**Street disinfection drone**

**Who and why**
- Municipal health departments wet down streets and markets with disinfectant. Crews on foot are slow and exposed to it.
- They need a multirotor drone that carries the liquid and sprays it from low height.

**What it must do**
- Carry 5 kg of water-based disinfectant.
- Fly for 0.16 h (just under ten minutes) on a charge, spraying its load on the way.
- Wet one traffic lane, 3.5 m wide, with its nozzles 2 m above the road.
- Spray at least 2 litres a minute.
- Crews fill it in a hurry, without scales. One pour must not load it with much more than it is meant to lift.

**Safety and handling**
- It flies over streets, so after the loss of any one motor or propeller it must still land under control.
- It must take a 4 g landing with a full tank.
- It works outdoors in its own mist and in light rain. It is never submerged.
- One person lifts it empty: at most 11 kg with batteries.
- It travels ready to fly on a trailer 1.9 m wide, under a cover that leaves 0.65 m of height.
- Batteries must suit the crews' six-cell, 22.2 V chargers.
- A broken arm is changed with hand tools while the other arms stay in place.

**Making and cost**
- 20 a year.
- A middle-priced working machine: cost matters, but not ahead of safety.
- The maker is a small drone workshop doing light metalwork and assembly. This volume cannot pay for injection or blow moulds.

# The design

## What five kilograms of liquid asks for

I start with an allowance of 8.1 kg for the dry craft. The pieces add up to about 9.4 kg with batteries, so I size for 14.4 kg at take-off, or 141 N. Two cases govern the structure: full thrust on every arm, and a 4 g landing. In that landing the skids take 565 N together and the filled tank pulls down with 240 N.

## Eight rotors, so that one may stop

Six 22-inch propellers would fit within 1.9 m and hover on less power. But when one rotor of an alternating six stops, lift, tilt and yaw balance only with the opposite rotor at zero. That rotor cannot push downward, so there is no correction left in one direction.

Eight rotors keep that margin. Going round from the stopped one, the others balance at about 25, 25, 10, 20, 10, 25 and 25 N. Each can give 32 N.

The 432 mm propellers stand on a 625 mm radius. Their tips pass 46 mm apart and the craft measures 1,682 mm across. Folding arms would put eight hinges where bending is high, and the trailer does not require them.

In hover each rotor lifts 17.7 N and needs about 0.36 N m. The direct-drive motor is rated at 0.42 N m and peaks at 0.7; full thrust takes 0.65. At 360 rpm per volt, a 22.2 V supply leaves room above the 6,800 rpm that full thrust needs. No reducer is needed. Two 685 ball bearings carry each shaft.

## Arms that slide into the hub

Round carbon tube would be lighter, but it needs a clamp block at both ends of every arm. Square 6063 tube, 20 x 20 x 1.2 mm, lies flat between plates and takes bolts straight through. Turned sleeves stop the bolts from crushing it.

At the outer root bolt, 32 N x 525 mm on the drilled section gives about 42 MPa, against a yield near 170 MPa. Two 2.5 mm plates of 6061 hold the roots. A printed nylon core between them stops and guides each arm and walls in the wiring well.

## Stacking tank, batteries and electronics

The liquid leaves in flight, so the tank lies centrally under the hub. A purpose-made tank would need a mould, so I buy a 9 litre garden sprayer bottle. Upright, its 381 mm length would raise the craft to about 735 mm. On its side, with the batteries between tank and hub and the avionics under a dome on top, the height is 564 mm.

Two 22.2 V, 8 Ah packs work in parallel. A second pair would bring the dry mass to 11.6 kg, over the limit. The tray has 140 mm between its lips for 133 mm of packs, which slide in from the rear.

## A tank that stops filling itself

The bottle holds far more than 5 litres. A level mark would depend on a hurried crew, so the filler pipe dips to about half depth. Once its mouth is covered, the air above is trapped and the pipe fills to the top. I estimate 5.0 to 5.2 litres for one pour. A 0.6 mm bleed hole then vents the air slowly. The pipe leans 15° forward, past the hub, so the crew fills from above with the dome on.

## Hanging the bottle and landing on it

Moulded hanging eyes would need a special bottle. Instead, two turns of 1.5 mm stainless wire hold it up against printed saddles. In a level landing even one turn alone would see only 240 / (2 x 1.77 mm²) = 68 MPa, against a yield of about 205 for soft 316; the twisted ends still need a pull test. The saddles hang from two bent braces, which clamp the legs between bolts. The legs lean 20°, so the braces cannot slide along both at once, and no hole weakens a leg at the clamp.

In a level 4 g landing each leg takes 283 N at a 110 mm lever below the brace. On 18 x 2.5 mm 6061 tube that is 75 MPa, ignoring help from the spray boom. If one skid takes everything it is 565 x 110 / 417 mm³ = 149 MPa, against a yield of about 240. A 1.5 mm wall would see 210 MPa.

The skids are 16 x 1.5 mm tube. If one end takes everything, 76 mm out from the tee, they see 565 x 76 / 227 mm³ = 189 MPa, or 192 MPa if all that bending reaches the tee bolt's hole. A 1 mm wall would see 258 MPa and yield. That landing also bends the leg fore and aft, at a 104 mm lever. At the boom bolt's hole the leg sees 565 x 104 / 276 mm³ = 213 MPa. These sums put the load at the middle of the foam sleeve. At the skid's tip the levers grow to 122 and 150 mm, and skid and leg would see 304 and 307 MPa and yield.

## Covering a lane

One 80° nozzle at 2 m wets 3.36 m, which is too narrow. Two nozzles 760 mm apart wet 0.76 + 2 x 2 x tan 40° = 4.1 m. They sit on a 900 mm boom that also ties the legs together. Seen from above, each stands about 310 mm from the nearest rotor axes, outside the 216 mm propeller radius. Their tips are 60 mm above the ground.

A 12 V diaphragm pump rated at 2.5 litres a minute feeds both. Two size 03 nozzles pass 2 litres a minute at about 2 bar, below the pump's 4 bar cut-off. The pump hangs on rubber isolators under the tank. Clear 5 x 8 mm hose runs from the bottom strainer to the pump, a tee and the boom, with a clamp on every barb.

## Current, signals and mist

The 40 A speed controllers sit under their motors, which keeps the three phase leads short. Power and throttle leads run inside the arms, the power leads to a distribution board under the hub and the throttle leads up to the flight controller. Separate 5 V and 12 V converters feed the avionics and the pump, and a radio channel switches the spray.

Foam gaskets, a drained board cover and rubber grommets are there to keep splash out of dome and hub. Motors, propellers, controllers, radio gear, batteries, pump, hoses and nozzles are all bought.

## Processes for twenty a year

Flat metal plates are laser-cut; the tray, braces and dome tabs are also bent. The avionics deck and antenna shelf are routed from laminate. Arms, legs, skids and boom are sawn tube, drilled in jigs. Leg sockets are milled; posts and sleeves are turned. Shapes with bores in several directions are printed in nylon powder, which needs no supports. Saddles and hose bracket are printed solid in PETG, laid so that the pull runs along the layers. The dome is drawn over a simple tool, which needs draft on its sides.

## Building it and changing an arm

Each arm is finished on the bench with its motor and controller. The hub is closed first; then every arm slides in, is bolted and plugged in. Legs, tray, tank, filler, skids, boom and hoses follow, then avionics, batteries and dome. Propellers go on last.

To change an arm, the crew lifts off dome and avionics deck, unplugs the arm, removes its two root bolts and draws it out. Its plugs pass through the core's openings. The strainer pulls straight down for cleaning.

## Check against the brief

**Payload:** met. Full thrust is 256 N, 1.81 times the loaded weight.

**Flight time:** to be tested. Eighty per cent of 355 Wh lasts 0.152 h at 1.87 kW with the load held throughout. Reaching 0.16 h relies on the tank emptying.

**Lane width:** met by geometry at 4.1 m; rotor wash is to be tested.

**Flow:** to be tested at nozzle pressure; the pump is rated at 2.5 litres a minute.

**Filling:** to be tested. Each top-up adds about 0.4 litres, so crews must fill in one pour. A blocked bleed hole leaves the pipe full.

**Motor loss:** to be tested. The hardest-worked motors need 0.51 N m, above their rating but below peak, so the craft must land at once.

**4 g landing:** to be tested by dropping. Landing on one end of one skid leaves little margin: up to 192 MPa in the skid and 213 MPa in the leg with the load at mid-sleeve, against a yield of about 240. At the tip both would bend, so shorter skids or heavier tube must be worked out first.

**Mist and rain:** to be tested. The enclosures are meant to shed splash and are not watertight. Packs, power switch and their plugs sit in the open; a cover for them isn't in the model yet. Aluminium, tank wire and hose must be checked against the disinfectant that the crews use.

**Dry mass:** met at 9.4 kg, though over my allowance.

**Trailer:** met at 1,682 mm wide and 564 mm high.

**Chargers:** met, with six-cell packs.

**Arm change:** met.

**Volume:** met without injection or blow moulds.

**Cost:** not costed; parts and hours must be priced before release.

Other points stay open. The main supply has no fuse and the packs no cut-off, because either could drop the craft; they must be charged and flown as a pair. A short there could set the craft alight, so a fuse for each pack, sized above its peak current, has to be worked out. A hurried crew can still plug a full pack in beside an empty one. Joined directly, 25.2 V against 21 V would drive about 140 A through the 30 milliohms that I assume for both packs. The power switch therefore keeps the two apart until it finds their voltages within 0.2 V, which drives about 7 A. Once closed it no longer compares them, so packs must be changed with it off. It needs a bench test with unlike packs before release. I estimate the 12 V converter at 134 °C against a limit of 150, which needs a test under the closed dome. The bottle has no baffles, so slosh needs flight testing.

design.py (build123d, millimetres) builds the pieces and their assembly, and ends with product, the parts list, where each made piece names the folder of its shop programs. Its other words: bodies: what moves as one, the first standing still; joins: how the copies of a body hold; joints: a tree, each at 0 in the pose drawn; cables: drawn only; order: each copy with the way it comes from, and how far; show: about six seconds of the product at work; comes_out: pulls right out; carries: the load of its use; yearly: how many are made in a year; spec: the ratings, loads, sizes and flows of such a product; drives: what moves each axis; tools: tool points with their payload; balances: it walks, flies, swims or balances. Part 1 of 3:

FILE: design.py
"""Eight-rotor disinfectant spraying drone: a star frame of square tube, a dome over the avionics, two packs, a tank and a spray boom on T legs."""

import functools
import math

from build123d import *


BASE = (Align.CENTER, Align.CENTER, Align.MIN)
TOP = (Align.CENTER, Align.CENTER, Align.MAX)
UP, DOWN = (0, 0, 1), (0, 0, -1)


def sin(degrees):
    return math.sin(math.radians(degrees))


def cos(degrees):
    return math.cos(math.radians(degrees))


def tan(degrees):
    return math.tan(math.radians(degrees))


def polar(radius, degrees):
    return radius * cos(degrees), radius * sin(degrees)


def corners(x, y):
    return [(x, y), (-x, y), (-x, -y), (x, -y)]


# ---- Fasteners and stock
M3_CLEAR, M4_CLEAR = 3.4, 4.5
PLATE_T = 2.5  # hub and motor plates, 6061
SHEET_T, BEND_R = 2, 2.5  # bent pieces, 5052
EDGE_BREAK = 0.25  # cut edges of pieces that are too long to tumble
TAPE_T = 1  # foam tape
SEAL_T, SEAL_SQUEEZED = 2, 1.4  # closed-cell foam gaskets
WASHER_T, NUT_FLATS, NUT_H = 0.8, 7, 5  # M4

# ---- Star frame
ROTORS = 8
ROTOR_R = 625
ARM_ANGLES = [360 / ROTORS * (k + 0.5) for k in range(ROTORS)]
BLADE_ANGLES = [5, 19, -25, -33, 105, 0, -12, 4]
NOSE = -45  # the tank points between two arms
ARM_Z, ARM_W, ARM_CORNER = 460, 20, 1
ARM_WALL = 1.2  # an XT60 plug passes the bare tube
ARM_FROM, ARM_TO = 50, 600  # both ends are covered
ROOT_BOLTS, TIP_BOLTS = (62, 100), (574, 592)
SLEEVE_D, SLEEVE_HOLE = 6.5, 6.7  # keeps the bolts from crushing the tube
SLEEVE_L = ARM_W - ARM_WALL - 0.1
GROMMET_T, GROMMET_SQUEEZE = 3, 0.4  # shuts the arm's outer end round the leads
LEAD_D, LEAD_SIDE, LEAD_Z, SIGNAL_D, SIGNAL_Z = 3.3, 5.1, ARM_Z - 1, 2.2, ARM_Z + 4  # the leads in an arm
ARM_TOP, ARM_BOTTOM = ARM_Z + ARM_W / 2, ARM_Z - ARM_W / 2
HUB_TOP, HUB_BOTTOM = ARM_TOP + PLATE_T, ARM_BOTTOM - PLATE_T

# ---- Hub plates, with x toward the nose
UPPER_R, LOWER_FLATS = 114, 216
HUB_WELL = 86  # the arms' leads turn up and down through it
HUB_WINDOW_D, HUB_WINDOW_R = 38, 80  # they drain the lower plate, outside the core
CORE_WALL, CORE_MOUTH, CORE_SCREW_R, CORE_BOSS_D = 3, (17, 12), 47.5, 8  # the core walls the well in between the plates
CORE_FIN_T, CORE_FIN_TO, CORE_PLAY = 1.6, 82, 0.3  # two fins guide each arm
HUB_WAY_D, HUB_WAY_BORE, HUB_WAY_LIP = 12, 5, 2  # grommet standard: 12 hole, 5 bore
HUB_WAYS = [polar(78, a) for a in (45, -45)]  # pump leads, sensor lead
DIAGONALS = (45, 135, 225, 315)
CORE_SCREWS = [polar(CORE_SCREW_R, a) for a in DIAGONALS]  # they also carry the distribution board
STANDOFF_D, STANDOFF_L = 5, 25

# ---- Motor mount, with x along the arm from the rotor's axis
MOUNT_IN, MOUNT_OUT, MOUNT_W, MOUNT_NECK, MOUNT_TAPER = -58, 32, 46, 26, 26
MOUNT_BOLTS = [(r - ROTOR_R, 0) for r in TIP_BOLTS]
MOUNT_POSTS = [(x, side * 18) for x in (26.5, -22) for side in (1, -1)]
MOTOR_PCD, MOTOR_RELIEF = 25, 12  # motor base standard: four M3 on a 25 circle
MOTOR_AIR_R, MOTOR_AIR_D = 15, 8  # four air passages through base and plate
ESC_L, ESC_W, ESC_H, ESC_X = 52, 30, 15, 5
ESC_PLATE_T = 1.5
MOUNT_BOTTOM = ARM_BOTTOM - ESC_PLATE_T

# ---- Motor, with z from its plate
MOTOR_D, MOTOR_H = 56, 31.5
MOTOR_BASE_D, MOTOR_BASE_H = 44, 6.5
BELL_FROM, BELL_SEAM, BELL_RIM, BELL_HUB_D, BELL_SPOKES = 8, 23, 26, 20, 6
STATOR_D, STATOR_H, STATOR_Z, STATOR_BORE, AIR_GAP = 50, 12, 9.6, 16, 0.4
TEETH, TOOTH_W, TOOTH_TIP, SLOT_MOUTH = 24, 2.2, 1, 1.6
YOKE_R, YOKE_T, YOKE_SPOKES = 17, 2, 6  # cooling air passes between the spokes
MAGNETS, MAGNET_GAP, RING_T = 28, 1.8, 1.2  # the steel ring behind the magnets returns their flux
SHAFT_D, BEARING_D, BEARING_W, BEARING_ZS = 5, 11, 5, (2, 17)  # two 685 bearings

# ---- Propeller, 17 x 5.8 inch
PROP_R, PROP_PITCH, PROP_ROOT_ANGLE, PROP_RISE = 216, 147, 22, 7
PROP_HUB_D, PROP_HUB_H = 24, 7
PROP_BORE, PROP_SCREWS = 4, 12  # propeller hub standard: 4 bore, two M3 12 apart
BLADE = [(9, 14, 5.6), (18, 18, 5.4), (30, 26, 4.8), (45, 36, 4.2), (62, 42, 3.8), (90, 40, 3.3), (115, 36, 2.9), (140, 32, 2.5),
         (165, 28, 2.1), (185, 24, 1.8), (198, 20, 1.6), (209, 15, 1.3), (PROP_R, 7, 1)]  # radius, chord, thickness
PROP_CAP_D, PROP_CAP_H, PROP_CAP_EDGE = 22, 3, 1

# ---- Dome: part of a spheroid whose middle lies below the rim, which gives it draft
DOME_A, DOME_B, DOME_SINK = 112, 96, 10
DOME_WALL, DOME_HOLE = 1.8, 4
CROWN_D, CROWN_Z, CROWN_DRAFT = 54, 90, 12
TAB_W, TAB_LEAN, TAB_HOLE_Z, TAB_PAST, TAB_SCREW_R, TAB_GAP = 12, 16, 13, 6, 95, 0.5
CLINCH_HOLE = 4.2


def dome_radius(z, inset=0):
    return (DOME_A - inset) * math.sqrt(1 - ((z + DOME_SINK) / (DOME_B - inset)) ** 2)


# ---- Avionics, all under the dome
DECK_R, DECK_T, DECK_POST_R = 88, 2, 62
DECK_Z = HUB_TOP + STANDOFF_L
DECK_TOP = DECK_Z + DECK_T
DECK_SLOT_X, DECK_SLOT_L, DECK_SLOT_W = -70, 36, 12
DECK_WAYS, DECK_WAY_D = [(-50, 29), (50, 29), (56, -30)], 12
FC_L, FC_W, FC_H = 82, 50, 15.5
DAMPER_D, DAMPER_H, DAMPERS = 14, 6, corners(30, 16)
FC_Z = DECK_TOP + DAMPER_H
FC_PORT_Z = FC_Z + FC_H / 2
FC_PORTS, PORT_DEPTH = (-18, -8, 5, 18), 5
# Keyed, latching plugs: length, width, height. The JST GH plugs differ in their number of pins, so that none stays in another's port.
RADIO_PLUG, SENSOR_PLUG, SATELLITE_PLUG, SUPPLY_PLUG = SIGNAL_PLUGS = [(1.25 * (count + 1), 4, 10) for count in (3, 4, 8, 6)]
THROTTLE_PLUG, THROTTLE_ROWS = (7.9, 2.5, 14), [4 * (3.5 - (k + 1) % ROTORS) for k in range(ROTORS)]
AUX_X, AUX_ROWS = -31, [4 * (2.5 - k) for k in range(6)]  # six auxiliary outputs on the controller's top, for the same plug; the first switches the pump
SPRAY_LEAD_D, SPRAY_LEAD_Z, SPRAY_LEAD_TURN = 1.2, DECK_TOP + 40, (-16, 32)  # it passes round the satellite receiver
RECEIVER, RECEIVER_Y = (47, 26, 15), -49
SHELF_POSTS, SHELF_D = [(0, 30), (0, -30)], 52
SHELF_Z = DECK_TOP + STANDOFF_L
GPS_D, GPS_H = 50, 14

# ---- Boards
PDB_R, PDB_T, PDB_SOCKET_R = 52, 2, 31
PDB_TOP = HUB_BOTTOM - STANDOFF_L
PDB_INLET, PDB_INLET_HOLE = [(10.5, -8), (-10.5, -8)], 5  # plus, minus
PDB_AUX = (0, 12)
PDB_SPARE, PDB_SPARE_HOLE = [(43, 11), (40, 18.5)], 2.4  # plus, minus
COVER_R, COVER_WALL, COVER_FLOOR_Z, COVER_LIP, COVER_BOSS_D, COVER_DRAIN = 55, 1.6, 405, 3.5, 11, 3  # the distribution board's splash cover
MAIN_LEAD_D, MAIN_LEAD_Z, SPARE_LEAD_Z = 6.4, 411, 409.5  # where the leads leave that cover
REG_L, REG_W, REG_T, REG_Y, REG_SPACER = 80, 42, 1.6, 55, 5
REG_HOLES = corners(35.5, 16.5)
REG_IN, REG_PUMP, REG_FC = (-24, -16), (24, -16), (8, -16.5)
REG_TOP = DECK_TOP + REG_SPACER + REG_T
PLUG_GRIP = 0.04
# Plug standards: length, width, socket height, plug height, pin pitch, pins, pin, hole in the board
XT60 = (15.6, 8, 8, 16, 7.2, 2, 4.2, 4.5)
XT30 = (10.2, 5.2, 6, 10, 5, 2, 1.6, 1.8)
XH4 = (12.4, 5.8, 7, 3, 2.5, 4, 0.7, 0.95)
XT90_L, XT90_W, XT90_H, XT90_PITCH, XT90_DEPTH = 22, 10.5, 18, 11, 9
QS8, QS8_PITCH = (26, 13, 8, 20), 13
MR60, MR60_PITCH, MR60_DEPTH = (20.4, 8.2, 14), 6.5, 6
BALANCE_PLUG = (19.9, 4.1, 7.5)
PUMP_PLUG = (11, 7, 16)

# ---- Landing gear
SKID_Y, SKID_D, SKID_L, FOAM_D, FOAM_L = 245, 16, 300, 26, 92
SKID_Z = FOAM_D / 2
LEG_D, LEG_LEAN = 18, 20
LEG_WALL, SKID_WALL = 2.5, 1.5  # for a 4 g landing on one skid, or on one end of it
LEG_SLEEVE_L = LEG_D - 0.1  # one each side of the leg, so that the braces clamp it with no hole where it bends most
LEG_SPAN = (HUB_BOTTOM - SKID_Z) / cos(LEG_LEAN)  # along the leg, from the skid's axis to the hub plate
LEG_TOP_Y = SKID_Y - LEG_SPAN * sin(LEG_LEAN)
SOCKET_W, SOCKET_T, SOCKET_L, SOCKET_FLOOR, SOCKET_BOLT = 26, 28, 48, 17, 34
SOCKET_BORE, SOCKET_FOOT, SOCKET_FOOT_T, SOCKET_ROOT_R = 18.2, 28, 7, 6
SOCKET_SCREWS, SOCKET_TAP = [(0, -21), (7, 7), (-7, 7)], 9
LEG_FROM, LEG_TO = 10, LEG_SPAN - SOCKET_FLOOR
TEE_D, TEE_H, TEE_RUN_D, TEE_RUN_L, TEE_PLAY = 26, 36, 22, 56, 0.5
TEE_BOSS_D, TEE_BOSS_L, TEE_LEG_BOLT, TEE_SKID_BOLT = 10, 27, 24, 20
BOOM_W, BOOM_L, BOOM_Z = 10, 900, 81  # the spray boom also ties the legs together
BOOM_WALL = 1.5
SADDLE_WASHER_D, SADDLE_WASHER_T = 12, 2  # they seat boom and nut on the round leg
BOOM_X = (LEG_D + BOOM_W) / 2 + SADDLE_WASHER_T
BRACE_H, BRACE_FLANGE, BRACE_BOLT_Z, BRACE_PAST, BRACE_HOLE = 25, 22, 315, 7, 5
BRACE_SCREW_X, BRACE_SCREW_Y, SADDLE_SCREW_Y = 24, 61, 30
BRACE_SCREWS = [(BRACE_SCREW_X, side * y) for y in (BRACE_SCREW_Y, SADDLE_SCREW_Y) for side in (1, -1)]
BRACE_SLOTS, BRACE_SLOT_L, BRACE_SLOT_W, BRACE_SLOT_Z = [26 * k for k in range(-4, 5) if k], 20, 7, 315
BRACE_GAP, BRACE_CORNER = 2, 5  # the web's edge is hollowed so far round the tank; the four corners are round


def leg_y(z):
    return SKID_Y - (z - SKID_Z) * tan(LEG_LEAN)


def leg_run(z):
    return (z - SKID_Z) / cos(LEG_LEAN)


# ---- Battery bay
TRAY_Z = 331
TRAY_TOP = TRAY_Z + SHEET_T
PACK_W, PACK_L, PACK_H = 66, 166, 56  # catalogue size of a 6S 8 Ah 25C flight pack
PACK_PITCH, BAY_X = PACK_W + 1, 16
BAY_W = 140  # between the tray's lips; the bay takes two packs of up to 69 x 170 x 60
PACK_LEAD_IN, PACK_LEAD_DROP, PACK_LEAD_PITCH = 4, 5.4, 5.4  # the leads leave a pack by two opposite upper corners
PACK_XS = [BAY_X + way * PACK_PITCH / 2 for way in (1, -1)]
PAD_T, MAT_T = 3, 2  # the pad takes the screws' heads, the mat covers them
PACK_Z = TRAY_TOP + PAD_T + MAT_T
TRAY_FRONT, TRAY_REAR = [BAY_X + way * (BAY_W / 2 + SHEET_T) for way in (1, -1)]
TRAY_Y, TRAY_LIP = 90, 10
TRAY_WINDOW, TRAY_WINDOWS = (34, 62, 6), [(56, side * 39) for side in (1, -1)]  # they lighten the floor under the front pack
TRAY_EAR_X, TRAY_EAR_Y, TRAY_EAR_R, TRAY_ROOT_R = 46, 108, 8, 3  # the left ear hangs on the posts
PACK_STRAP_W, PACK_STRAP_T = 15, 1.5
PACK_STRAP_XS = (PACK_XS[0], 0)  # the rear strap runs between the braces
POST_D, POST_TAP, POST_ANGLES = 8, 12, ARM_ANGLES[1:3]  # two posts left of the packs keep the tray from rocking on its braces
POST_L = HUB_BOTTOM - TRAY_TOP
POSTS = [polar(ROOT_BOLTS[1], a) for a in POST_ANGLES]  # they take the place of two arm nuts
TIED_OUT, TIED_SIDE, TIED_Z = 5.4, 1.8, 423  # where the accessory lead is tied to a post
SWITCH_L, SWITCH_W, SWITCH_H = 46, 28, 26
SWITCH_X, SWITCH_Y, SWITCH_RIM = 35, -102, 3  # it stands on the tray's right ear, ahead of the leg, so the packs' leads loop round their near corner
SWITCH_SCREWS, SWITCH_OUTLET, SWITCH_INLETS, BUTTON_X = [(0, 7), (0, -7)], 6, (6.5, -6.5), -15  # the packs plug into its front end
SWITCH_SENSOR = (19, 4)  # where the current sensor's lead leaves its top
MAIN_OUTLET = Vector(SWITCH_X, SWITCH_Y + SWITCH_OUTLET)  # the main leads run straight from above it to the hub's middle

# ---- Tank: a garden sprayer's bottle without its pump, with x along its axis
TANK_Z, TANK_R = 202, 105
TANK_WALL = 2.5
TANK_BASE, TANK_STEP, TANK_HEEL, TANK_SHOULDER = (-182, 57), (-143, 65), (-126, TANK_R), (150, TANK_R)  # corners of the outline: x, radius
TANK_ROUNDS, SHOULDER_RUN, SHOULDER_FULLNESS = (10, 5, 12, 4), 60, 0.75
# The bottle's own moulded necks
NECK_D, NECK_PITCH, NECK_BORE = 60, 3, 50  # thread M60 x 3
SPOUT_D, SPOUT_PITCH = 20, 2  # thread M20 x 2
NECK, SPOUT = (NECK_D, NECK_PITCH, 21, NECK_BORE), (SPOUT_D, SPOUT_PITCH, 13, 13)  # thread, pitch, length, bore
NECK_COLLAR, SPOUT_THREAD, SEAT_LAND = 1.5, 11, 1.5  # a narrow land lets a hand squeeze the caps' gaskets
NECK_FROM, NECK_TO, BOSS_D = 156, 164, 22
SPOUT_Y, VALVE_BOSS_TO, STUB_TO = 53, 157, 186
LUG_D, LUG_Y, LUG_FROM, LUG_L, LUG_ROUND = 16, 74, -110, 60, 6  # the bottle's two feet
# Rubber seals in the two holes that the shop cuts in the bottle: bore, barrel, length; and how much each is squeezed
OUTLET_SEAL, SEAL_FLANGE, SEAL_SQUEEZE = (10, 16, 7), 2.5, 0.5
FILLER_BARREL, FILLER_LIP_D, FILLER_LIP_T = 39, 42, 1.5
OUTLET_X = -6
# Three turns of wire: the rear two hang the tank in its saddles, the front two hold the pump's cradle
STRAP_D, STRAP_XS, STRAP_TWIST = 1.5, (-BRACE_SCREW_X, BRACE_SCREW_X, 74), 10
STRAP_WAY = 2.5  # their tunnels in the saddles and grooves in the cradle
SADDLE_T, SADDLE_Y, SADDLE_NUT_DROP, SHOE_L, SHOE_T = 14, 38, 6, 16, 4
SADDLE_TOP = TRAY_Z - SHEET_T
SADDLE_TONGUE, CRADLE_TONGUE = (8, 14), (2.5, 23)  # what the wire bears on: its thickness, and its degrees to each side
CAP_D, CAP_L, CAP_RIBS = 76, 23, 40
CAP_TOP, CAP_THREAD_RELIEF, GASKET_T, GASKET_SET = 3, 5, 2, 0.3

# ---- Filler: a straight pipe that leans forward from the tank's shoulder, past the hub; lengths run along it from the tank's top
FILLER_X, FILLER_LEAN, FILLER_D = 103, 15, 36  # waste pipe standard: 36 x 1.8
FILLER_WALL = 1.8
FILLER_DIP = 116  # the pipe dips to the 4.6 litre level and holds back the air above it: it then runs full, with 5 litres aboard
BLEED_D, BLEED_DIP = 0.6, 15  # lets that air out to the cap's vent as it warms, but far slower than one pours
STAY_TO, STAY_H, STAY_WALL, STAY_PLAY, STAY_SLIT = 166, 14, 3, 0.2, 2  # a slit collar under the hub plate clamps the pipe
STAY_EARS, STAY_PINCH_Y, STAY_FOOT_W, STAY_FOOT_T, STAY_PAST = 11, 25, 30, 8, 6
STAY_SCREWS = [(100, 8), (100, -8)]
FILLER_NECK_D, FILLER_NECK_H = 41, 44
FILLER_SOCKET_D, FILLER_SOCKET_L, FILLER_LEAD_IN, FILLER_MOUTH = 36.1, 30, 0.6, 25
FILLER_THREAD_D, FILLER_PITCH, FILLER_THREAD_L, FILLER_RELIEF = 36, 2, 14, 4
FILLER_TOP = FILLER_NECK_H + FILLER_THREAD_L
FILLER_TO = STAY_TO + FILLER_SOCKET_L
FILLER_CAP_D, FILLER_CAP_H, FILLER_CAP_TOP, FILLER_CAP_RIBS, VENT_D = 43, 16, 3, 24, 1.5

# ---- Pump and spray line; the pump hangs feet up from a cradle that two wires draw against the tank
HOSE_D, HOSE_BORE, WAY_D, BARB_L, BARB_D = 8, 5, 3.5, 12, 5.8  # hose standard 5 x 8
PUMP_REAR, PUMP_CAN_D, PUMP_CAN_L, PUMP_BODY, PUMP_BODY_L, PUMP_HEAD_L = 26, 38, 50, 42, 20, 26
PUMP_PORT_X, PUMP_PORT_Y = PUMP_REAR + PUMP_CAN_L + PUMP_BODY_L + PUMP_HEAD_L / 2, 32
PUMP_FEET, PUMP_FOOT_H, PUMP_AXIS = [(x, side * 34) for x in (46, 88) for side in (1, -1)], 9, 21
PUMP_SOCKET_X, PUMP_SOCKET_Y, PUMP_SOCKET_DEPTH = 66, 26, 5
ISOLATOR_D, ISOLATOR_HOLE, ISOLATOR_LIP = 11, 7, 1.5
CRADLE_Z, CRADLE_H, CRADLE_W, CRADLE_PAST, CRADLE_FLOOR, CRADLE_WINDOW = 93.5, 11, 82, 7, 2.2, (34, 44)
PUMP_Z = CRADLE_Z - ISOLATOR_LIP
HOSE_Z = PUMP_Z - PUMP_AXIS
LINE_Z = BOOM_Z + (BOOM_W + HOSE_D) / 2  # the nozzles' hoses lie on the boom
SPLIT_Y, SPLIT_Z, FITTING_REACH, TEE_BODY = -140, 118, 14, 11
BRACKET_T, BRACKET_WEB, LOOP_WALL, LOOP_PLAY = 8, 5, 2.5, 0.3  # the tee's bracket and the nozzles' holders are loops round the boom
BRACKET_Y = SPLIT_Y + (TEE_BODY + BRACKET_T) / 2
LOOP_HALF = (BOOM_W + LOOP_PLAY) / 2 + LOOP_WALL
HOSE_BEND_R, SUCTION_Y, PRESSURE_SAG = 26, 72, [(PUMP_PORT_X, -57, HOSE_Z), (80, -112, 97), (54, SPLIT_Y, SPLIT_Z)]
HOSE_STEPS = {1: (-104, -50, 252, 292), -1: (-190, -228, -305, -345)}  # where each nozzle's hose starts down, meets the boom, leaves it and runs straight again
HOSE_TIE_Y, HOSE_TIE_W, HOSE_TIE_T = 242, 2.5, 1
HOSE_TIE_YS = (HOSE_TIE_Y, 110, -HOSE_TIE_Y)
NOZZLE_Y, NOZZLE_H, NOZZLE_VALVE_D = 380, 27, 18
NOZZLE_SHANK, NOZZLE_PITCH, NOZZLE_FLATS = 13.16, 1.337, 16  # pipe thread G1/4
NOZZLE_SHANK_L, NOZZLE_TIP_L = 13, 6  # the tip points straight down, with its 80 degree fan across the track
HOLDER_W, HOLDER_T = 22, 6
NOZZLE_X, NOZZLE_Z = BOOM_X - LOOP_HALF - NOZZLE_FLATS / 2 - 0.2, BOOM_Z - LOOP_HALF + HOLDER_T


def facing(point, way, across=None):
    """A place whose z points along way."""
    return Location(Plane(point, x_dir=across, z_dir=way))


def rounded(points, radius):
    """A line through points, its corners rounded: (point, direction) where each straight begins and ends."""
    points = [Vector(p) for p in points]
    ways = [(b - a).normalized() for a, b in zip(points, points[1:])]
    marks = [(points[0], ways[0])]
    for corner, before, after in zip(points[1:], ways, ways[1:]):
        back = radius * tan(before.get_angle(after) / 2)
        marks += [(corner - before * back, before), (corner + after * back, after)]
    return marks + [(points[-1], ways[-1])]


# ======== Star frame

def make_arm():
    with BuildPart() as arm:
        with BuildSketch(Plane.YZ.offset(ARM_FROM)):
            RectangleRounded(ARM_W, ARM_W, ARM_CORNER)
            Rectangle(ARM_W - 2 * ARM_WALL, ARM_W - 2 * ARM_WALL, mode=Mode.SUBTRACT)
        extrude(amount=ARM_TO - ARM_FROM)
        with Locations([(r, 0, 0) for r in ROOT_BOLTS + TIP_BOLTS]):
            Cylinder(M4_CLEAR / 2, ARM_W, align=TOP, mode=Mode.SUBTRACT)
            Cylinder(SLEEVE_HOLE / 2, ARM_W, align=BASE, mode=Mode.SUBTRACT)
    return arm.part


def bolt_sleeve(length):
    with BuildPart() as sleeve:
        Cylinder(SLEEVE_D / 2, length, align=BASE)
        chamfer(sleeve.edges().filter_by(GeomType.CIRCLE).sort_by(Axis.Z)[-1], 0.3)
        Hole(M4_CLEAR / 2)
    return sleeve.part


def make_crush_sleeve():
    return bolt_sleeve(SLEEVE_L)


def make_arm_grommet():
    """x is up. A knife slits it from the edge to each lead's hole"""
    side = ARM_W - 2 * ARM_WALL + GROMMET_SQUEEZE
    with BuildPart() as grommet:
        with BuildSketch():
            RectangleRounded(side, side, 0.5)
            with Locations((LEAD_Z - ARM_Z, LEAD_SIDE), (LEAD_Z - ARM_Z, -LEAD_SIDE)):
                Circle(LEAD_D / 2, mode=Mode.SUBTRACT)
            with Locations((SIGNAL_Z - ARM_Z, LEAD_SIDE)):
                Circle(SIGNAL_D / 2, mode=Mode.SUBTRACT)
        extrude(amount=GROMMET_T)
    return grommet.part


def make_hub_core():
    """Spaces the hub plates, stops and guides the arms, and keeps the spray out of the well."""
    inner = (ARM_W + CORE_PLAY) / 2
    outer = inner + CORE_FIN_T
    with BuildSketch() as fins:
        Polygon((ARM_FROM - 1, inner), (CORE_FIN_TO - 3, inner), (CORE_FIN_TO, inner + 0.6), (CORE_FIN_TO, outer), (ARM_FROM - 1, outer), align=None)
        mirror(about=Plane.XZ)
    with BuildPart() as core:
        with BuildSketch():
            RegularPolygon(ARM_FROM, ROTORS, major_radius=False)
            RegularPolygon(ARM_FROM - CORE_WALL, ROTORS, major_radius=False, mode=Mode.SUBTRACT)
            with PolarLocations(0, ROTORS, ARM_ANGLES[0]):
                add(fins.sketch)
            with Locations(CORE_SCREWS):
                Circle(CORE_BOSS_D / 2)
                Circle(M3_CLEAR / 2, mode=Mode.SUBTRACT)
        extrude(amount=ARM_W)
        with BuildSketch(*[Plane.YZ.rotated((0, 0, a)).offset(ARM_FROM) for a in ARM_ANGLES]), Locations((0, ARM_W / 2)):  # the leads' ways
            RectangleRounded(*CORE_MOUTH, 2)
        extrude(amount=-CORE_WALL, mode=Mode.SUBTRACT)
    return core.part


ROOT_HOLES = [polar(r, a) for a in ARM_ANGLES for r in ROOT_BOLTS]


def make_upper_hub_plate():
    with BuildPart() as plate:
        with BuildSketch():
            Circle(UPPER_R)
            Circle(HUB_WELL / 2, mode=Mode.SUBTRACT)
            with Locations(HUB_WAYS):
                Circle(HUB_WAY_D / 2, mode=Mode.SUBTRACT)
            with Locations(ROOT_HOLES):
                Circle(M4_CLEAR / 2, mode=Mode.SUBTRACT)
            with Locations([polar(r, a) for r in (DECK_POST_R, TAB_SCREW_R) for a in DIAGONALS], CORE_SCREWS, STAY_SCREWS):
                Circle(M3_CLEAR / 2, mode=Mode.SUBTRACT)
        extrude(amount=PLATE_T)
    return plate.part


def make_lower_hub_plate():
    with BuildPart() as plate:
        with BuildSketch() as outline:
            RegularPolygon(LOWER_FLATS / 2, ROTORS, major_radius=False, rotation=ARM_ANGLES[0])
            fillet(outline.vertices(), 12)
            Circle(HUB_WELL / 2, mode=Mode.SUBTRACT)
            with Locations([polar(HUB_WINDOW_R, a) for a in (0, 135, 180, 225)]):
                Circle(HUB_WINDOW_D / 2, mode=Mode.SUBTRACT)
            with Locations(HUB_WAYS):
                Circle(HUB_WAY_D / 2, mode=Mode.SUBTRACT)
            with Locations(ROOT_HOLES, [(x, side * (LEG_TOP_Y + y)) for x, y in SOCKET_SCREWS for side in (1, -1)]):
                Circle(M4_CLEAR / 2, mode=Mode.SUBTRACT)
            with Locations(CORE_SCREWS):
                Circle(M3_CLEAR / 2, mode=Mode.SUBTRACT)
        extrude(amount=PLATE_T)
    return plate.part


def make_hub_grommet():
    bore, neck, lip = HUB_WAY_BORE / 2, HUB_WAY_D / 2, HUB_WAY_D / 2 + HUB_WAY_LIP
    with BuildPart() as grommet:
        with BuildSketch(Plane.XZ):
            Polygon((bore, -HUB_WAY_LIP), (neck - 1, -HUB_WAY_LIP), (neck + 0.8, 0), (neck, 0), (neck, PLATE_T), (lip, PLATE_T), (neck, PLATE_T + HUB_WAY_LIP),
                    (bore, PLATE_T + HUB_WAY_LIP), align=None)
        revolve(axis=Axis.Z)
    return grommet.part


# ======== Rotor drives

def mount_outline():
    half = [(MOUNT_OUT, MOUNT_W / 2), (MOUNT_IN + MOUNT_TAPER, MOUNT_W / 2), (MOUNT_IN, MOUNT_NECK / 2)]
    with BuildSketch() as outline:
        Polygon(*half, *[(x, -y) for x, y in reversed(half)], align=None)
        fillet(outline.vertices(), 4)
        with Locations(MOUNT_BOLTS):
            Circle(M4_CLEAR / 2, mode=Mode.SUBTRACT)
        with Locations(MOUNT_POSTS):
            Circle(M3_CLEAR / 2, mode=Mode.SUBTRACT)
    return outline.sketch


MOTOR_SCREWS = [polar(MOTOR_PCD / 2, a) for a in DIAGONALS]


def make_motor_plate():
    with BuildPart() as plate:
        extrude(mount_outline(), amount=PLATE_T)
        Hole(MOTOR_RELIEF / 2)
        with Locations(MOTOR_SCREWS):
            Hole(M3_CLEAR / 2)
        with PolarLocations(MOTOR_AIR_R, 4):
            Hole(MOTOR_AIR_D / 2)
    return plate.part


def make_controller_plate():
    with BuildPart() as plate:
        extrude(mount_outline(), amount=ESC_PLATE_T)
        with BuildSketch():  # cooling slots under the speed controller
            with Locations((ESC_X, 0)), GridLocations(11, 0, 3, 1):
                SlotOverall(ESC_W - 4, 7, rotation=90)
        extrude(amount=ESC_PLATE_T, mode=Mode.SUBTRACT)
    return plate.part


def make_controller_pad():
    with BuildPart() as pad:
        with BuildSketch():
            RectangleRounded(ESC_L - 2, ESC_W - 2, 2)
            RectangleRounded(ESC_L - 20, ESC_W - 10, 2, mode=Mode.SUBTRACT)
        extrude(amount=TAPE_T)
    return pad.part


PHASE_SOCKET = facing((ESC_L / 2 - MR60_DEPTH, 0, ESC_H / 2 - 1), (1, 0, 0), (0, 1, 0))


def make_speed_controller():
    with BuildPart() as esc:
        Box(ESC_L, ESC_W, ESC_H, align=BASE)
        fillet(esc.edges().filter_by(Axis.X), 2)
        with Locations((4, 0, ESC_H)), GridLocations(0, 4, 1, 6):  # fins of its heat sink
            Box(ESC_L - 16, 2, 3, align=TOP, mode=Mode.SUBTRACT)
        with BuildSketch(Plane(PHASE_SOCKET)):
            add(port(MR60))
        extrude(amount=MR60_DEPTH, mode=Mode.SUBTRACT)
    return esc.part


def make_motor_base():
    tube_top = BEARING_ZS[1] + BEARING_W
    with BuildPart() as base:
        Cylinder(MOTOR_BASE_D / 2, MOTOR_BASE_H, align=BASE)
        chamfer(base.edges().group_by(Axis.Z)[0], 1)
        Cylinder(STATOR_BORE / 2, tube_top, align=BASE)
        Hole(BEARING_D / 2 - 1)
        Cylinder(BEARING_D / 2, BEARING_ZS[0] + BEARING_W, align=BASE, mode=Mode.SUBTRACT)
        with Locations((0, 0, BEARING_ZS[1])):
            Cylinder(BEARING_D / 2, BEARING_W, align=BASE, mode=Mode.SUBTRACT)
        with Locations(MOTOR_SCREWS):
            Hole(1.5)
        with PolarLocations(MOTOR_AIR_R, 4):
            Hole(MOTOR_AIR_D / 2)
    return base.part


def make_motor_stator():
    with BuildPart() as stator:
        with BuildSketch(Plane.XY.offset(STATOR_Z)):
            Circle(STATOR_D / 2)
            Circle(STATOR_D / 2 - TOOTH_TIP, mode=Mode.SUBTRACT)
            with PolarLocations(STATOR_D / 2, TEETH, start_angle=180 / TEETH):
                Rectangle(6, SLOT_MOUTH, mode=Mode.SUBTRACT)
            with PolarLocations((STATOR_D - TOOTH_TIP) / 2, TEETH):
                Rectangle(STATOR_D / 2 - YOKE_R, TOOTH_W, align=(Align.MAX, Align.CENTER))
            Circle(YOKE_R)
            Circle(YOKE_R - YOKE_T, mode=Mode.SUBTRACT)
            with PolarLocations(YOKE_R / 2, YOKE_SPOKES):
                Rectangle(YOKE_R - YOKE_T, YOKE_T)
            Circle(STATOR_BORE / 2 + YOKE_T)
            Circle(STATOR_BORE / 2, mode=Mode.SUBTRACT)
        extrude(amount=STATOR_H)
    return stator.part


def make_motor_winding():
    inner, outer, thick = YOKE_R + 0.5, STATOR_D / 2 - TOOTH_TIP - 0.3, 1.1
    with BuildPart() as winding:
        with BuildSketch(Plane.YZ.offset(inner)):
            with Locations((0, STATOR_Z + STATOR_H / 2)):
                RectangleRounded(TOOTH_W + 2 * thick, STATOR_H + 2 * thick, thick)
                Rectangle(TOOTH_W, STATOR_H, mode=Mode.SUBTRACT)
        coil = extrude(amount=outer - inner, mode=Mode.PRIVATE)
        with PolarLocations(0, TEETH):
            add(coil)
        with BuildSketch(Plane.XY.offset(STATOR_Z - thick - 0.8)):  # the star connection
            Circle(inner + 3)
            Circle(inner + 1, mode=Mode.SUBTRACT)
        extrude(amount=1.5)
    return winding.part


def make_motor_bearing():
    with BuildPart() as bearing:
        Cylinder(BEARING_D / 2, BEARING_W, align=BASE)
        Hole(SHAFT_D / 2 + 0.02)
        with BuildSketch(Plane.XY, Plane.XY.offset(BEARING_W)):  # its shields
            Circle(BEARING_D / 2 - 0.8)
            Circle(SHAFT_D / 2 + 0.9, mode=Mode.SUBTRACT)
        extrude(amount=0.3, both=True, mode=Mode.SUBTRACT)
    return bearing.part


def make_motor_rotor_ring():
    with BuildPart() as ring:
        with BuildSketch(Plane.XY.offset(BELL_FROM)):
            Circle(MOTOR_D / 2)
            Circle(MOTOR_D / 2 - RING_T, mode=Mode.SUBTRACT)
        extrude(amount=BELL_SEAM - BELL_FROM)
        with BuildSketch(Plane.XY.offset(STATOR_Z)):  # the magnets, N42SH
            Circle(MOTOR_D / 2 - 0.5)
            Circle(STATOR_D / 2 + AIR_GAP, mode=Mode.SUBTRACT)
            with PolarLocations(MOTOR_D / 2, MAGNETS):
                Rectangle(8, MAGNET_GAP, mode=Mode.SUBTRACT)
        extrude(amount=STATOR_H)
    return ring.part


def make_motor_bell():
    rim, hub, shaft, seat = MOTOR_D / 2, BELL_HUB_D / 2, SHAFT_D / 2, BEARING_ZS[1] + BEARING_W
    with BuildPart() as bell:
        with BuildSketch(Plane.XZ):
            Polygon((0, 0.5), (shaft + 0.8, 0.5), (shaft + 0.8, BEARING_ZS[0] - 0.05), (shaft, BEARING_ZS[0] - 0.05),  # the retaining clip
                    (shaft, seat + 0.05), (shaft + 0.8, seat + 0.05), (shaft + 0.8, BELL_SEAM + 1), (hub, BELL_SEAM + 1), (hub, BELL_RIM),
                    (rim - 3, BELL_SEAM + 1), (rim - 3, BELL_SEAM), (rim, BELL_SEAM), (rim, BELL_RIM - 1), (rim - 1.5, BELL_RIM),
                    (hub + 1, MOTOR_H - 2.5), (hub, MOTOR_H), (PROP_BORE / 2, MOTOR_H), (PROP_BORE / 2, MOTOR_H + PROP_HUB_H - 1),
                    (0, MOTOR_H + PROP_HUB_H - 1), align=None)
        revolve(axis=Axis.Z)
        with BuildSketch(Plane.XY.offset(BELL_SEAM)) as windows:
            Circle(rim - 4)
            Circle(hub + 2.5, mode=Mode.SUBTRACT)
            with PolarLocations(rim / 2, BELL_SPOKES):
                Rectangle(rim, 5, mode=Mode.SUBTRACT)
            fillet(windows.vertices(), 2)
        extrude(amount=MOTOR_H, mode=Mode.SUBTRACT)
        with Locations((0, PROP_SCREWS / 2, MOTOR_H), (0, -PROP_SCREWS / 2, MOTOR_H)):
            Hole(1.5, MOTOR_H - BELL_SEAM)
    return bell.part


def blade_section(radius, chord, thick, hand):
    """A cambered aerofoil at that radius, set to the pitch; its leading edge looks toward hand * y."""
    root = BLADE[0][0]
    angle = min(math.degrees(math.atan(PROP_PITCH / (2 * math.pi * radius))), PROP_ROOT_ANGLE, PROP_ROOT_ANGLE * (radius - root) / PROP_HUB_D)
    camber = 0.035 * chord * min(1, (radius - root) / 30)
    middle = PROP_HUB_H / 2 + PROP_RISE * (1 - math.exp((root - radius) / 60))
    points = []
    for k in range(17):
        t = 1 - k / 8
        s = t * t
        half = thick * t * (1.3 * (1 - s) + 0.06 * s)
        ahead, high = chord * (0.45 - s), camber * (4 * s * (1 - s) - 0.7) + half
        points.append(Vector(radius, hand * (ahead * cos(angle) - high * sin(angle)), middle + ahead * sin(angle) + high * cos(angle)))
    return Face(Wire([Edge.make_spline(points, parameters=list(range(17))), Edge.make_line(points[-1], points[0])]))


def propeller(hand):
    with BuildPart() as prop:
        blade = loft([blade_section(*row, hand) for row in BLADE], mode=Mode.PRIVATE)
        Cylinder(PROP_HUB_D / 2, PROP_HUB_H, align=BASE)
        with PolarLocations(0, 2):
            add(blade)
        Hole(PROP_BORE / 2 + 0.02)
        with Locations((0, PROP_SCREWS / 2), (0, -PROP_SCREWS / 2)):
            Hole(1.6)
    return prop.part


def make_propeller_ccw():
    return propeller(1)


def make_propeller_cw():
    return propeller(-1)


def make_propeller_cap():
    with BuildPart() as cap:
        Cylinder(PROP_CAP_D / 2, PROP_CAP_H, align=BASE)
        chamfer(cap.edges().group_by(Axis.Z)[-1], PROP_CAP_EDGE)
        with Locations((0, PROP_SCREWS / 2), (0, -PROP_SCREWS / 2)):
            Hole(M3_CLEAR / 2)
    return cap.part


# ======== Dome and avionics

def dome_body(inset):
    """The dome's outside, or with the wall as inset its inside."""
    crown_r = CROWN_D / 2 - inset * tan(45 - CROWN_DRAFT / 2)
    with BuildPart() as body:
        with BuildSketch(Plane.XZ) as outline:
            with Locations((0, -DOME_SINK)):
                Ellipse(DOME_A - inset, DOME_B - inset)
            Polygon((0, CROWN_Z - inset), (0, CROWN_Z - 20), (crown_r + (20 - inset) * tan(CROWN_DRAFT), CROWN_Z - 20), (crown_r, CROWN_Z - inset), align=None)
            Rectangle(DOME_A, CROWN_Z, align=(Align.MIN, Align.MIN), mode=Mode.INTERSECT)
            edge, root = [v for v in outline.vertices().sort_by(Axis.Y, reverse=True) if v.X > 1][:2]
            fillet(edge, 3.5 - inset)
            fillet(outline.vertices().sort_by_distance(root)[0], 1 + inset)
        revolve(axis=Axis.Z)
    return body.part


def on_dome(inset):
    """Where the first dome screw passes, seen from the dome's rim, so far under the outside; z points out."""
    return facing((dome_radius(TAB_HOLE_Z), 0, TAB_HOLE_Z), (cos(TAB_LEAN), 0, sin(TAB_LEAN)), (0, 1, 0)) * Pos(0, 0, -inset)


def make_dome():
    with BuildPart() as dome:
        add(dome_body(0))
        Cylinder(UPPER_R, DOME_WALL, align=BASE)  # the trimmed rim
        add(dome_body(DOME_WALL), mode=Mode.SUBTRACT)
        with Locations([Rot(0, 0, a) * on_dome(0) for a in DIAGONALS]):
            Cylinder(DOME_HOLE / 2, 4 * DOME_WALL, mode=Mode.SUBTRACT)
    return dome.part


def foam_ring(outside, width):
    with BuildPart() as ring:
        Cylinder(outside, SEAL_T, align=BASE)
        Hole(outside - width)
    return ring.part


def make_dome_gasket():
    return foam_ring(UPPER_R, 4)


def bent_strip(points):
    """The section of a bent sheet whose outside runs through points, with the metal to their left."""
    with BuildSketch() as section:
        with BuildLine():
            FilletPolyline(*points, radius=BEND_R + SHEET_T)
            offset(amount=SHEET_T, side=Side.LEFT)
        make_face()
    return section.sketch


DOME_SEAT = Pos(0, 0, SEAL_SQUEEZED)
TAB_FACE = DOME_SEAT * on_dome(DOME_WALL + TAB_GAP)
TAB_HEEL = TAB_FACE.position.X + TAB_FACE.position.Z * tan(TAB_LEAN)
TAB_LEG = TAB_FACE.position.Z / cos(TAB_LEAN) + TAB_PAST


def make_dome_tab():
    with BuildPart() as tab:
        with BuildSketch(Plane.XZ):
            add(bent_strip([(TAB_SCREW_R - TAB_PAST, 0), (TAB_HEEL, 0), (TAB_HEEL - TAB_LEG * sin(TAB_LEAN), TAB_LEG * cos(TAB_LEAN))]))
        extrude(amount=TAB_W / 2, both=True)
        with Locations((TAB_SCREW_R, 0, SHEET_T)):
            Hole(M3_CLEAR / 2, SHEET_T)
        with Locations(TAB_FACE):
            Hole(CLINCH_HOLE / 2, SHEET_T)
    return tab.part


DECK_SCREWS = [polar(DECK_POST_R, a) for a in DIAGONALS]
DECK_HOLES = DECK_SCREWS + SHELF_POSTS + [(x, REG_Y + y) for x, y in REG_HOLES]


def make_deck():
    with BuildPart() as deck:
        with BuildSketch():
            Circle(DECK_R)
            with Locations((DECK_SLOT_X, 0)):
                SlotOverall(DECK_SLOT_L, DECK_SLOT_W, rotation=90, mode=Mode.SUBTRACT)
            with Locations(DECK_WAYS):
                Circle(DECK_WAY_D / 2, mode=Mode.SUBTRACT)
            with Locations(DECK_HOLES):
                Circle(M3_CLEAR / 2, mode=Mode.SUBTRACT)
        extrude(amount=DECK_T)
    return deck.part


def make_antenna_shelf():
    with BuildPart() as shelf:
        with BuildSketch() as outline:
            Circle(SHELF_D / 2)
            SlotCenterPoint((0, 0), SHELF_POSTS[0], 12)
            fillet([v for v in outline.vertices() if abs(math.hypot(v.X, v.Y) - SHELF_D / 2) < 0.01 and abs(v.Y) > 1], 3)
            with Locations(SHELF_POSTS):
                Circle(M3_CLEAR / 2, mode=Mode.SUBTRACT)
        extrude(amount=DECK_T)
    return shelf.part


def make_damper():
    with BuildPart() as damper:
        Cylinder(DAMPER_D / 2, DAMPER_H, align=BASE)
    return damper.part


def make_tape_pad():
    with BuildPart() as pad:
        with BuildSketch():
            RectangleRounded(RECEIVER[0] - 7, RECEIVER[1] - 4, 2)
        extrude(amount=TAPE_T)
    return pad.part


SIGNAL_PORTS = [facing((FC_L / 2 - PORT_DEPTH, y, FC_H / 2), (1, 0, 0), (0, 1, 0)) for y in FC_PORTS]
THROTTLE_PORTS = [facing((PORT_DEPTH - FC_L / 2, y, FC_H / 2), (-1, 0, 0), UP) for y in THROTTLE_ROWS]
AUX_PORTS = [facing((AUX_X, y, FC_H - PORT_DEPTH), UP, (1, 0, 0)) for y in AUX_ROWS]


def make_flight_controller():
    with BuildPart() as unit:
        Box(FC_L, FC_W, FC_H, align=BASE)
        fillet(unit.edges().filter_by(Axis.Z), 2)
        chamfer(unit.edges().group_by(Axis.Z)[-1], 1)
        for place, size in zip(SIGNAL_PORTS + THROTTLE_PORTS + AUX_PORTS, SIGNAL_PLUGS + len(THROTTLE_PORTS + AUX_PORTS) * [THROTTLE_PLUG]):
            with BuildSketch(Plane(place)):
                add(port(size))
            extrude(amount=PORT_DEPTH, mode=Mode.SUBTRACT)
    return unit.part


def make_radio_receiver():
    with BuildPart() as unit:
        Box(*RECEIVER, align=BASE)
        fillet(unit.edges().filter_by(Axis.Z), 3)
        chamfer(unit.edges().group_by(Axis.Z)[-1], 1)
    return unit.part


def make_satellite_receiver():
    with BuildPart() as unit:
        Cylinder(GPS_D / 2, GPS_H, align=BASE)
        fillet(unit.edges().group_by(Axis.Z)[-1], 5)
    return unit.part


# ======== Boards and plugs

def pins(kind):
    pitch, count = kind[4:6]
    return [((k - (count - 1) / 2) * pitch, 0) for k in range(count)]


PDB_SOCKETS = [Rot(0, 0, a) * Pos(PDB_SOCKET_R, 0) * Rot(0, 0, 90) for a in ARM_ANGLES]


def make_distribution_board():
    with BuildPart() as board:
        Cylinder(PDB_R, PDB_T, align=BASE)
        with Locations(CORE_SCREWS):
            Hole(1.6)
        with Locations(PDB_SOCKETS), Locations(pins(XT60)):
            Hole(XT60[7] / 2)
        with Locations(PDB_AUX), Locations(pins(XT30)):
            Hole(XT30[7] / 2)
        with Locations(PDB_INLET):
            Hole(PDB_INLET_HOLE / 2)
        with Locations(PDB_SPARE):
            Hole(PDB_SPARE_HOLE / 2)
    return board.part


COVER_H = HUB_BOTTOM - SEAL_SQUEEZED - COVER_FLOOR_Z
COVER_SEAT = PDB_TOP - PDB_T - COVER_FLOOR_Z

def make_board_cover():
    """A cup round the distribution board, held by the board's screws; z = 0 is its underside."""
    inside = COVER_R - COVER_WALL
    with BuildPart() as cover:
        with BuildSketch(Plane.XZ) as section:
            Polygon((COVER_DRAIN / 2, 0), (COVER_R, 0), (COVER_R, COVER_H), (inside - 0.8, COVER_H), (inside, COVER_H - COVER_LIP), (inside, COVER_WALL),
                    (COVER_DRAIN / 2, COVER_WALL), align=None)
            fillet(section.vertices().sort_by_distance((COVER_R, 0))[0], COVER_WALL)
        revolve(axis=Axis.Z)
        with Locations(CORE_SCREWS):
            Cylinder(COVER_BOSS_D / 2, COVER_SEAT, align=BASE)
            Cylinder(COVER_BOSS_D / 2 - 2, COVER_SEAT - 2, align=BASE, mode=Mode.SUBTRACT)
            Cylinder(M3_CLEAR / 2, COVER_SEAT, align=BASE, mode=Mode.SUBTRACT)
        with Locations([facing((side * QS8_PITCH / 2, 0, MAIN_LEAD_Z - COVER_FLOOR_Z), MAIN_OUTLET) for side in (1, -1)]):
            Cylinder(MAIN_LEAD_D / 2 + 0.2, MAIN_OUTLET.length, align=BASE, mode=Mode.SUBTRACT)
        with Locations([facing((0, y, SPARE_LEAD_Z - COVER_FLOOR_Z), (1, 0, 0)) for _, y in PDB_SPARE]):
            Cylinder(LEAD_D / 2 + 0.2, COVER_R, align=BASE, mode=Mode.SUBTRACT)
    return cover.part


def make_cover_gasket():
    return foam_ring(COVER_R + 0.5, COVER_LIP)


def make_regulator_board():
    with BuildPart() as board:
        Box(REG_L, REG_W, REG_T, align=BASE)
        with Locations(REG_HOLES):
            Hole(1.6)
        with Locations(REG_IN, REG_PUMP), Locations(pins(XT30)):
            Hole(XT30[7] / 2)
        with Locations(REG_FC), Locations(pins(XH4)):
            Hole(XH4[7] / 2)
    return board.part


def keyed(length, width):
    """A plug's outline; two cut corners let it in one way only."""
    with BuildSketch() as outline:
        Rectangle(length, width)
        chamfer(outline.vertices().group_by(Axis.X)[0], width / 3)
    return outline.sketch


def port(size):
    """The opening that grips a plug of that size."""
    return keyed(size[0] - PLUG_GRIP, size[1] - PLUG_GRIP)


def make_keyed_plug(size):
    with BuildPart() as plug:
        extrude(keyed(*size[:2]), amount=size[2])
    return plug.part


def make_socket(kind):
    length, width, height = kind[:3]
    with BuildPart() as socket:
        extrude(keyed(length, width), amount=height)
        with BuildSketch(Plane.XY.offset(height)):
            add(keyed(length - 1.6, width - 1.6))
        extrude(amount=2 - height, mode=Mode.SUBTRACT)
        with Locations(pins(kind)):
            Cylinder(kind[6] / 2, 3, align=TOP)
    return socket.part


def make_plug(kind):
    length, width, depth, height = kind[:4]
    with BuildPart() as plug:
        extrude(keyed(length, width), amount=height)
        extrude(keyed(length - 1.6 + PLUG_GRIP, width - 1.6 + PLUG_GRIP), amount=2.5 - depth)
    return plug.part


def make_inlet(kind):
    """A board socket of the other gender: no lead that fits an outlet goes on it."""
    length, width, height = kind[:3]
    with BuildPart() as inlet:
        extrude(keyed(length, width), amount=height)
        extrude(keyed(length - 1.6 + PLUG_GRIP, width - 1.6 + PLUG_GRIP), amount=2 * height - 2.5)
        with Locations(pins(kind)):
            Cylinder(kind[6] / 2, 3, align=TOP)
    return inlet.part


def make_feed_plug(kind):
    length, width, depth, height = kind[:4]
    with BuildPart() as plug:
        extrude(keyed(length, width), amount=height)
        extrude(keyed(length - 1.6, width - 1.6), amount=depth - 2, mode=Mode.SUBTRACT)
    return plug.part


# ======== Landing gear; a leg's own z runs up it from the skid's axis

def make_leg_socket():
    """Its top face lies on the hub plate, with the leg's axis through the origin and +y outward."""
    side = SOCKET_T / 2 / cos(LEG_LEAN)
    end = Vector(SOCKET_L * sin(LEG_LEAN), -SOCKET_L * cos(LEG_LEAN))
    across = Vector(cos(LEG_LEAN), sin(LEG_LEAN)) * (SOCKET_T / 2)
    root = (-side + SOCKET_FOOT_T * tan(LEG_LEAN), -SOCKET_FOOT_T)
    with BuildPart() as socket:
        with BuildSketch(Plane.YZ) as outline:
            Polygon((side, 0), (-SOCKET_FOOT, 0), (-SOCKET_FOOT, -SOCKET_FOOT_T), root, end - across, end + across, align=None)
            fillet(outline.vertices().sort_by_distance(root)[0], SOCKET_ROOT_R)
        extrude(amount=SOCKET_W / 2, both=True)
        with Locations(facing((0, *tuple(end)[:2]), (0, sin(LEG_LEAN), -cos(LEG_LEAN)))):
            CounterSinkHole(SOCKET_BORE / 2, SOCKET_BORE / 2 + 0.5, SOCKET_L - SOCKET_FLOOR, 90)
        with Locations(facing((0, SOCKET_BOLT * sin(LEG_LEAN), -SOCKET_BOLT * cos(LEG_LEAN)), (1, 0, 0))):
            Hole(M4_CLEAR / 2)
        with Locations(SOCKET_SCREWS):
            Hole(2, SOCKET_TAP)
            Hole(3.3 / 2, SOCKET_TAP + 2.5)
    return socket.part


LEG_BOLTS = (leg_run(BOOM_Z), LEG_SPAN - SOCKET_BOLT)


def make_leg():
    with BuildPart() as leg:
        with BuildSketch(Plane.XY.offset(LEG_FROM)):
            Circle(LEG_D / 2)
            Circle(LEG_D / 2 - LEG_WALL, mode=Mode.SUBTRACT)
        extrude(amount=LEG_TO - LEG_FROM)
        with Locations([facing((0, 0, s), (1, 0, 0)) for s in LEG_BOLTS], facing((0, 0, TEE_LEG_BOLT), (0, 1, 0))):
            Hole(M4_CLEAR / 2)
    return leg.part


def make_leg_sleeve():
    return bolt_sleeve(LEG_SLEEVE_L)


def make_saddle_washer():
    """z = 0 is its flat face; the tube runs along y."""
    with BuildPart() as washer:
        Cylinder(SADDLE_WASHER_D / 2, 2 * SADDLE_WASHER_T, align=TOP)
        with Locations(facing((0, 0, -SADDLE_WASHER_T - LEG_D / 2), (0, 1, 0))):
            Hole(LEG_D / 2)
        Hole(M4_CLEAR / 2)
    return washer.part


def make_skid():
    with BuildPart() as skid:
        with BuildSketch(Plane.YZ):
            Circle(SKID_D / 2)
            Circle(SKID_D / 2 - SKID_WALL, mode=Mode.SUBTRACT)
        extrude(amount=SKID_L / 2, both=True)
        with Locations(facing((TEE_SKID_BOLT, 0, 0), (0, 1, 0))):
            Hole(M4_CLEAR / 2)
    return skid.part


def make_skid_sleeve():
    with BuildPart() as sleeve:
        Cylinder(FOAM_D / 2, FOAM_L, align=TOP)
        Hole(SKID_D / 2)
    return sleeve.part


def make_skid_plug():
    with BuildPart() as plug:
        Cylinder(SKID_D / 2 + 1, 4, align=BASE)
        fillet(plug.edges().group_by(Axis.Z)[-1], 3)
        Cylinder(SKID_D / 2 - SKID_WALL - 0.5, 10, align=TOP)
        with Locations([(0, 0, -z) for z in (3, 6, 9)]):  # ribs, which the tube squeezes
            Cylinder(SKID_D / 2 - SKID_WALL + 0.3, 1.2)
    return plug.part


def make_skid_tee():
    """+y is outward."""
    upright = Rot(LEG_LEAN, 0, 0)
    bolts = [upright * facing((0, 0, TEE_LEG_BOLT), (0, 1, 0)), facing((TEE_SKID_BOLT, 0, 0), (0, 1, 0))]
    with BuildPart() as tee:
        with BuildSketch(Plane.YZ):
            Circle(TEE_RUN_D / 2)
        extrude(amount=TEE_RUN_L / 2, both=True)
        with Locations(upright):
            Cylinder(TEE_D / 2, TEE_H, align=BASE)
        with Locations(bolts):
            Cylinder(TEE_BOSS_D / 2, TEE_BOSS_L)
        with Locations([facing((way * TEE_RUN_L / 2, 0, 0), (way, 0, 0)) for way in (1, -1)]):
            CounterSinkHole((SKID_D + TEE_PLAY) / 2, SKID_D / 2 + 1, TEE_RUN_L, 90)
        with Locations(upright * Pos(0, 0, TEE_H)):
            CounterSinkHole((LEG_D + TEE_PLAY) / 2, LEG_D / 2 + 1, TEE_H - LEG_FROM, 90)
        with Locations(bolts):
            Hole(M4_CLEAR / 2)
    return tee.part


def make_spray_boom():
    with BuildPart() as boom:
        with BuildSketch(Plane.XZ):
            Rectangle(BOOM_W, BOOM_W)
            Rectangle(BOOM_W - 2 * BOOM_WALL, BOOM_W - 2 * BOOM_WALL, mode=Mode.SUBTRACT)
        extrude(amount=BOOM_L / 2, both=True)
        chamfer(boom.faces().filter_by(Plane.XZ).edges(), EDGE_BREAK)
        with Locations([facing((0, side * leg_y(BOOM_Z), 0), (1, 0, 0)) for side in (1, -1)]):
            Hole(M4_CLEAR / 2)
        with Locations(facing((0, BRACKET_Y, 0), (1, 0, 0)), (0, NOZZLE_Y, 0), (0, -NOZZLE_Y, 0)):
            Hole(M3_CLEAR / 2)
    return boom.part


BRACE_BOLTS = [side * (leg_y(BRACE_BOLT_Z) + way * (LEG_D + SLEEVE_D) / 2 / cos(LEG_LEAN)) for side in (1, -1) for way in (1, -1)]
BRACE_HALF = BRACE_BOLTS[0] + BRACE_PAST


def make_brace():
    """An angle across both legs; z = 0 is the tray's underside."""
    web = LEG_D / 2
    with BuildPart() as brace:
        with BuildSketch(Plane.XZ):
            add(bent_strip([(web + BRACE_FLANGE, 0), (web, 0), (web, -BRACE_H)]))
        extrude(amount=BRACE_HALF, both=True)
        fillet(brace.edges().filter_by(Axis.X).group_by(Axis.Z)[0] + brace.edges().filter_by(Axis.Z).group_by(Axis.X)[-1], BRACE_CORNER)
        with BuildSketch(Plane.YZ.offset(web)):
            with Locations([(y, BRACE_SLOT_Z - TRAY_Z) for y in BRACE_SLOTS]):
                SlotOverall(BRACE_SLOT_L, BRACE_SLOT_W)
            with Locations([(y, BRACE_BOLT_Z - TRAY_Z) for y in BRACE_BOLTS]):
                Circle(BRACE_HOLE / 2)
            with Locations((0, TANK_Z - TRAY_Z)):
                Circle(TANK_R + BRACE_GAP)
        extrude(amount=SHEET_T, mode=Mode.SUBTRACT)
        with Locations(BRACE_SCREWS):
            Hole(BRACE_HOLE / 2, SHEET_T)
        skin = brace.faces().sort_by(SortBy.AREA)[-6:]  # web, bend and flange, inside and out
        rim = [edge for face in skin for edge in face.outer_wire().edges()]
        chamfer([edge for edge in rim if rim.count(edge) == 1], EDGE_BREAK)
    return brace.part


# ======== Battery bay

def make_hanger_post():
    with BuildPart() as post:
        Cylinder(POST_D / 2, POST_L, align=BASE)
        chamfer(post.edges().filter_by(GeomType.CIRCLE), 0.5)
        with Locations(facing((0, 0, POST_L), UP), facing((0, 0, 0), DOWN)):
            Hole(2, POST_TAP)
            Hole(3.3 / 2, POST_TAP + 3)
    return post.part


def make_lead_tie():
    with BuildPart() as tie:
        with BuildSketch():
            for band, mode in ((1, Mode.ADD), (0, Mode.SUBTRACT)):
                Circle(POST_D / 2 + band, mode=mode)
                RectangleRounded(TIED_OUT + TIED_SIDE + band, 4 * TIED_SIDE + 2 * band, 1.5 + band, align=(Align.MIN, Align.CENTER), mode=mode)
        extrude(amount=1.25, both=True)
        with Locations((-POST_D / 2 - 0.5, 0, 0)):  # its locking head
            Box(3.5, 4, 4, align=(Align.MAX, Align.CENTER, Align.CENTER))
    return tie.part


TRAY_BRACE_SCREWS = corners(BRACE_SCREW_X, BRACE_SCREW_Y)
TRAY_SADDLE_SCREWS = corners(BRACE_SCREW_X, SADDLE_SCREW_Y)
PACK_STRAP_Y = PACK_L / 2 + PACK_STRAP_T / 2


def tray_floor(rear, front):
    """Floor and ears between two edges, with all their openings."""
    with BuildSketch() as floor:
        with Locations(((front + rear) / 2, 0)):
            Rectangle(front - rear, 2 * TRAY_Y)
        RectangleRounded(2 * TRAY_EAR_X, TRAY_EAR_Y, TRAY_EAR_R, align=(Align.CENTER, Align.MIN))
        with Locations((SWITCH_X, 0)):
            RectangleRounded(SWITCH_L + 2 * SWITCH_RIM, SWITCH_W / 2 + SWITCH_RIM - SWITCH_Y, TRAY_EAR_R, align=(Align.CENTER, Align.MAX))
        fillet([v for v in floor.vertices() if abs(abs(v.Y) - TRAY_Y) < 0.01 and rear + 1 < v.X < front - 1], TRAY_ROOT_R)
        with Locations(TRAY_WINDOWS):
            RectangleRounded(*TRAY_WINDOW, mode=Mode.SUBTRACT)
        with Locations(POSTS, TRAY_BRACE_SCREWS, TRAY_SADDLE_SCREWS):
            Circle(M4_CLEAR / 2, mode=Mode.SUBTRACT)
        with Locations([(SWITCH_X + x, SWITCH_Y + y) for x, y in SWITCH_SCREWS]):
            Circle(M3_CLEAR / 2, mode=Mode.SUBTRACT)
        with Locations([(x, side * PACK_STRAP_Y) for x in PACK_STRAP_XS for side in (1, -1)]):
            SlotOverall(PACK_STRAP_W + 5, 4, mode=Mode.SUBTRACT)
    return floor.sketch


def make_battery_tray():
    bend = BEND_R + SHEET_T
    rear, front = TRAY_REAR + bend, TRAY_FRONT - bend
    with BuildPart() as tray:
        with BuildSketch(Plane.XZ):
            add(bent_strip([(TRAY_REAR, TRAY_LIP), (TRAY_REAR, 0), (TRAY_FRONT, 0), (TRAY_FRONT, TRAY_LIP)]))
            with Locations(((front + rear) / 2, 0)):
                Rectangle(front - rear, 2 * TRAY_LIP, mode=Mode.SUBTRACT)
        extrude(amount=TRAY_Y, both=True)
        extrude(tray_floor(rear, front), amount=SHEET_T)
    return tray.part


def foam_layer(thickness, holes=()):
    with BuildPart() as layer:
        with BuildSketch():
            with Locations((BAY_X, 0)):
                RectangleRounded(PACK_PITCH + PACK_W - 2, PACK_L - 6, 5)
            if holes:
                with Locations(holes):
                    Circle(5, mode=Mode.SUBTRACT)
        extrude(amount=thickness)
    return layer.part


def make_battery_pad():
    return foam_layer(PAD_T, TRAY_BRACE_SCREWS + TRAY_SADDLE_SCREWS)


def make_battery_mat():
    return foam_layer(MAT_T)


def make_battery():
    with BuildPart() as pack:
        Box(PACK_W, PACK_L, PACK_H, align=BASE)
        fillet(pack.edges(), 2.5)
    return pack.part
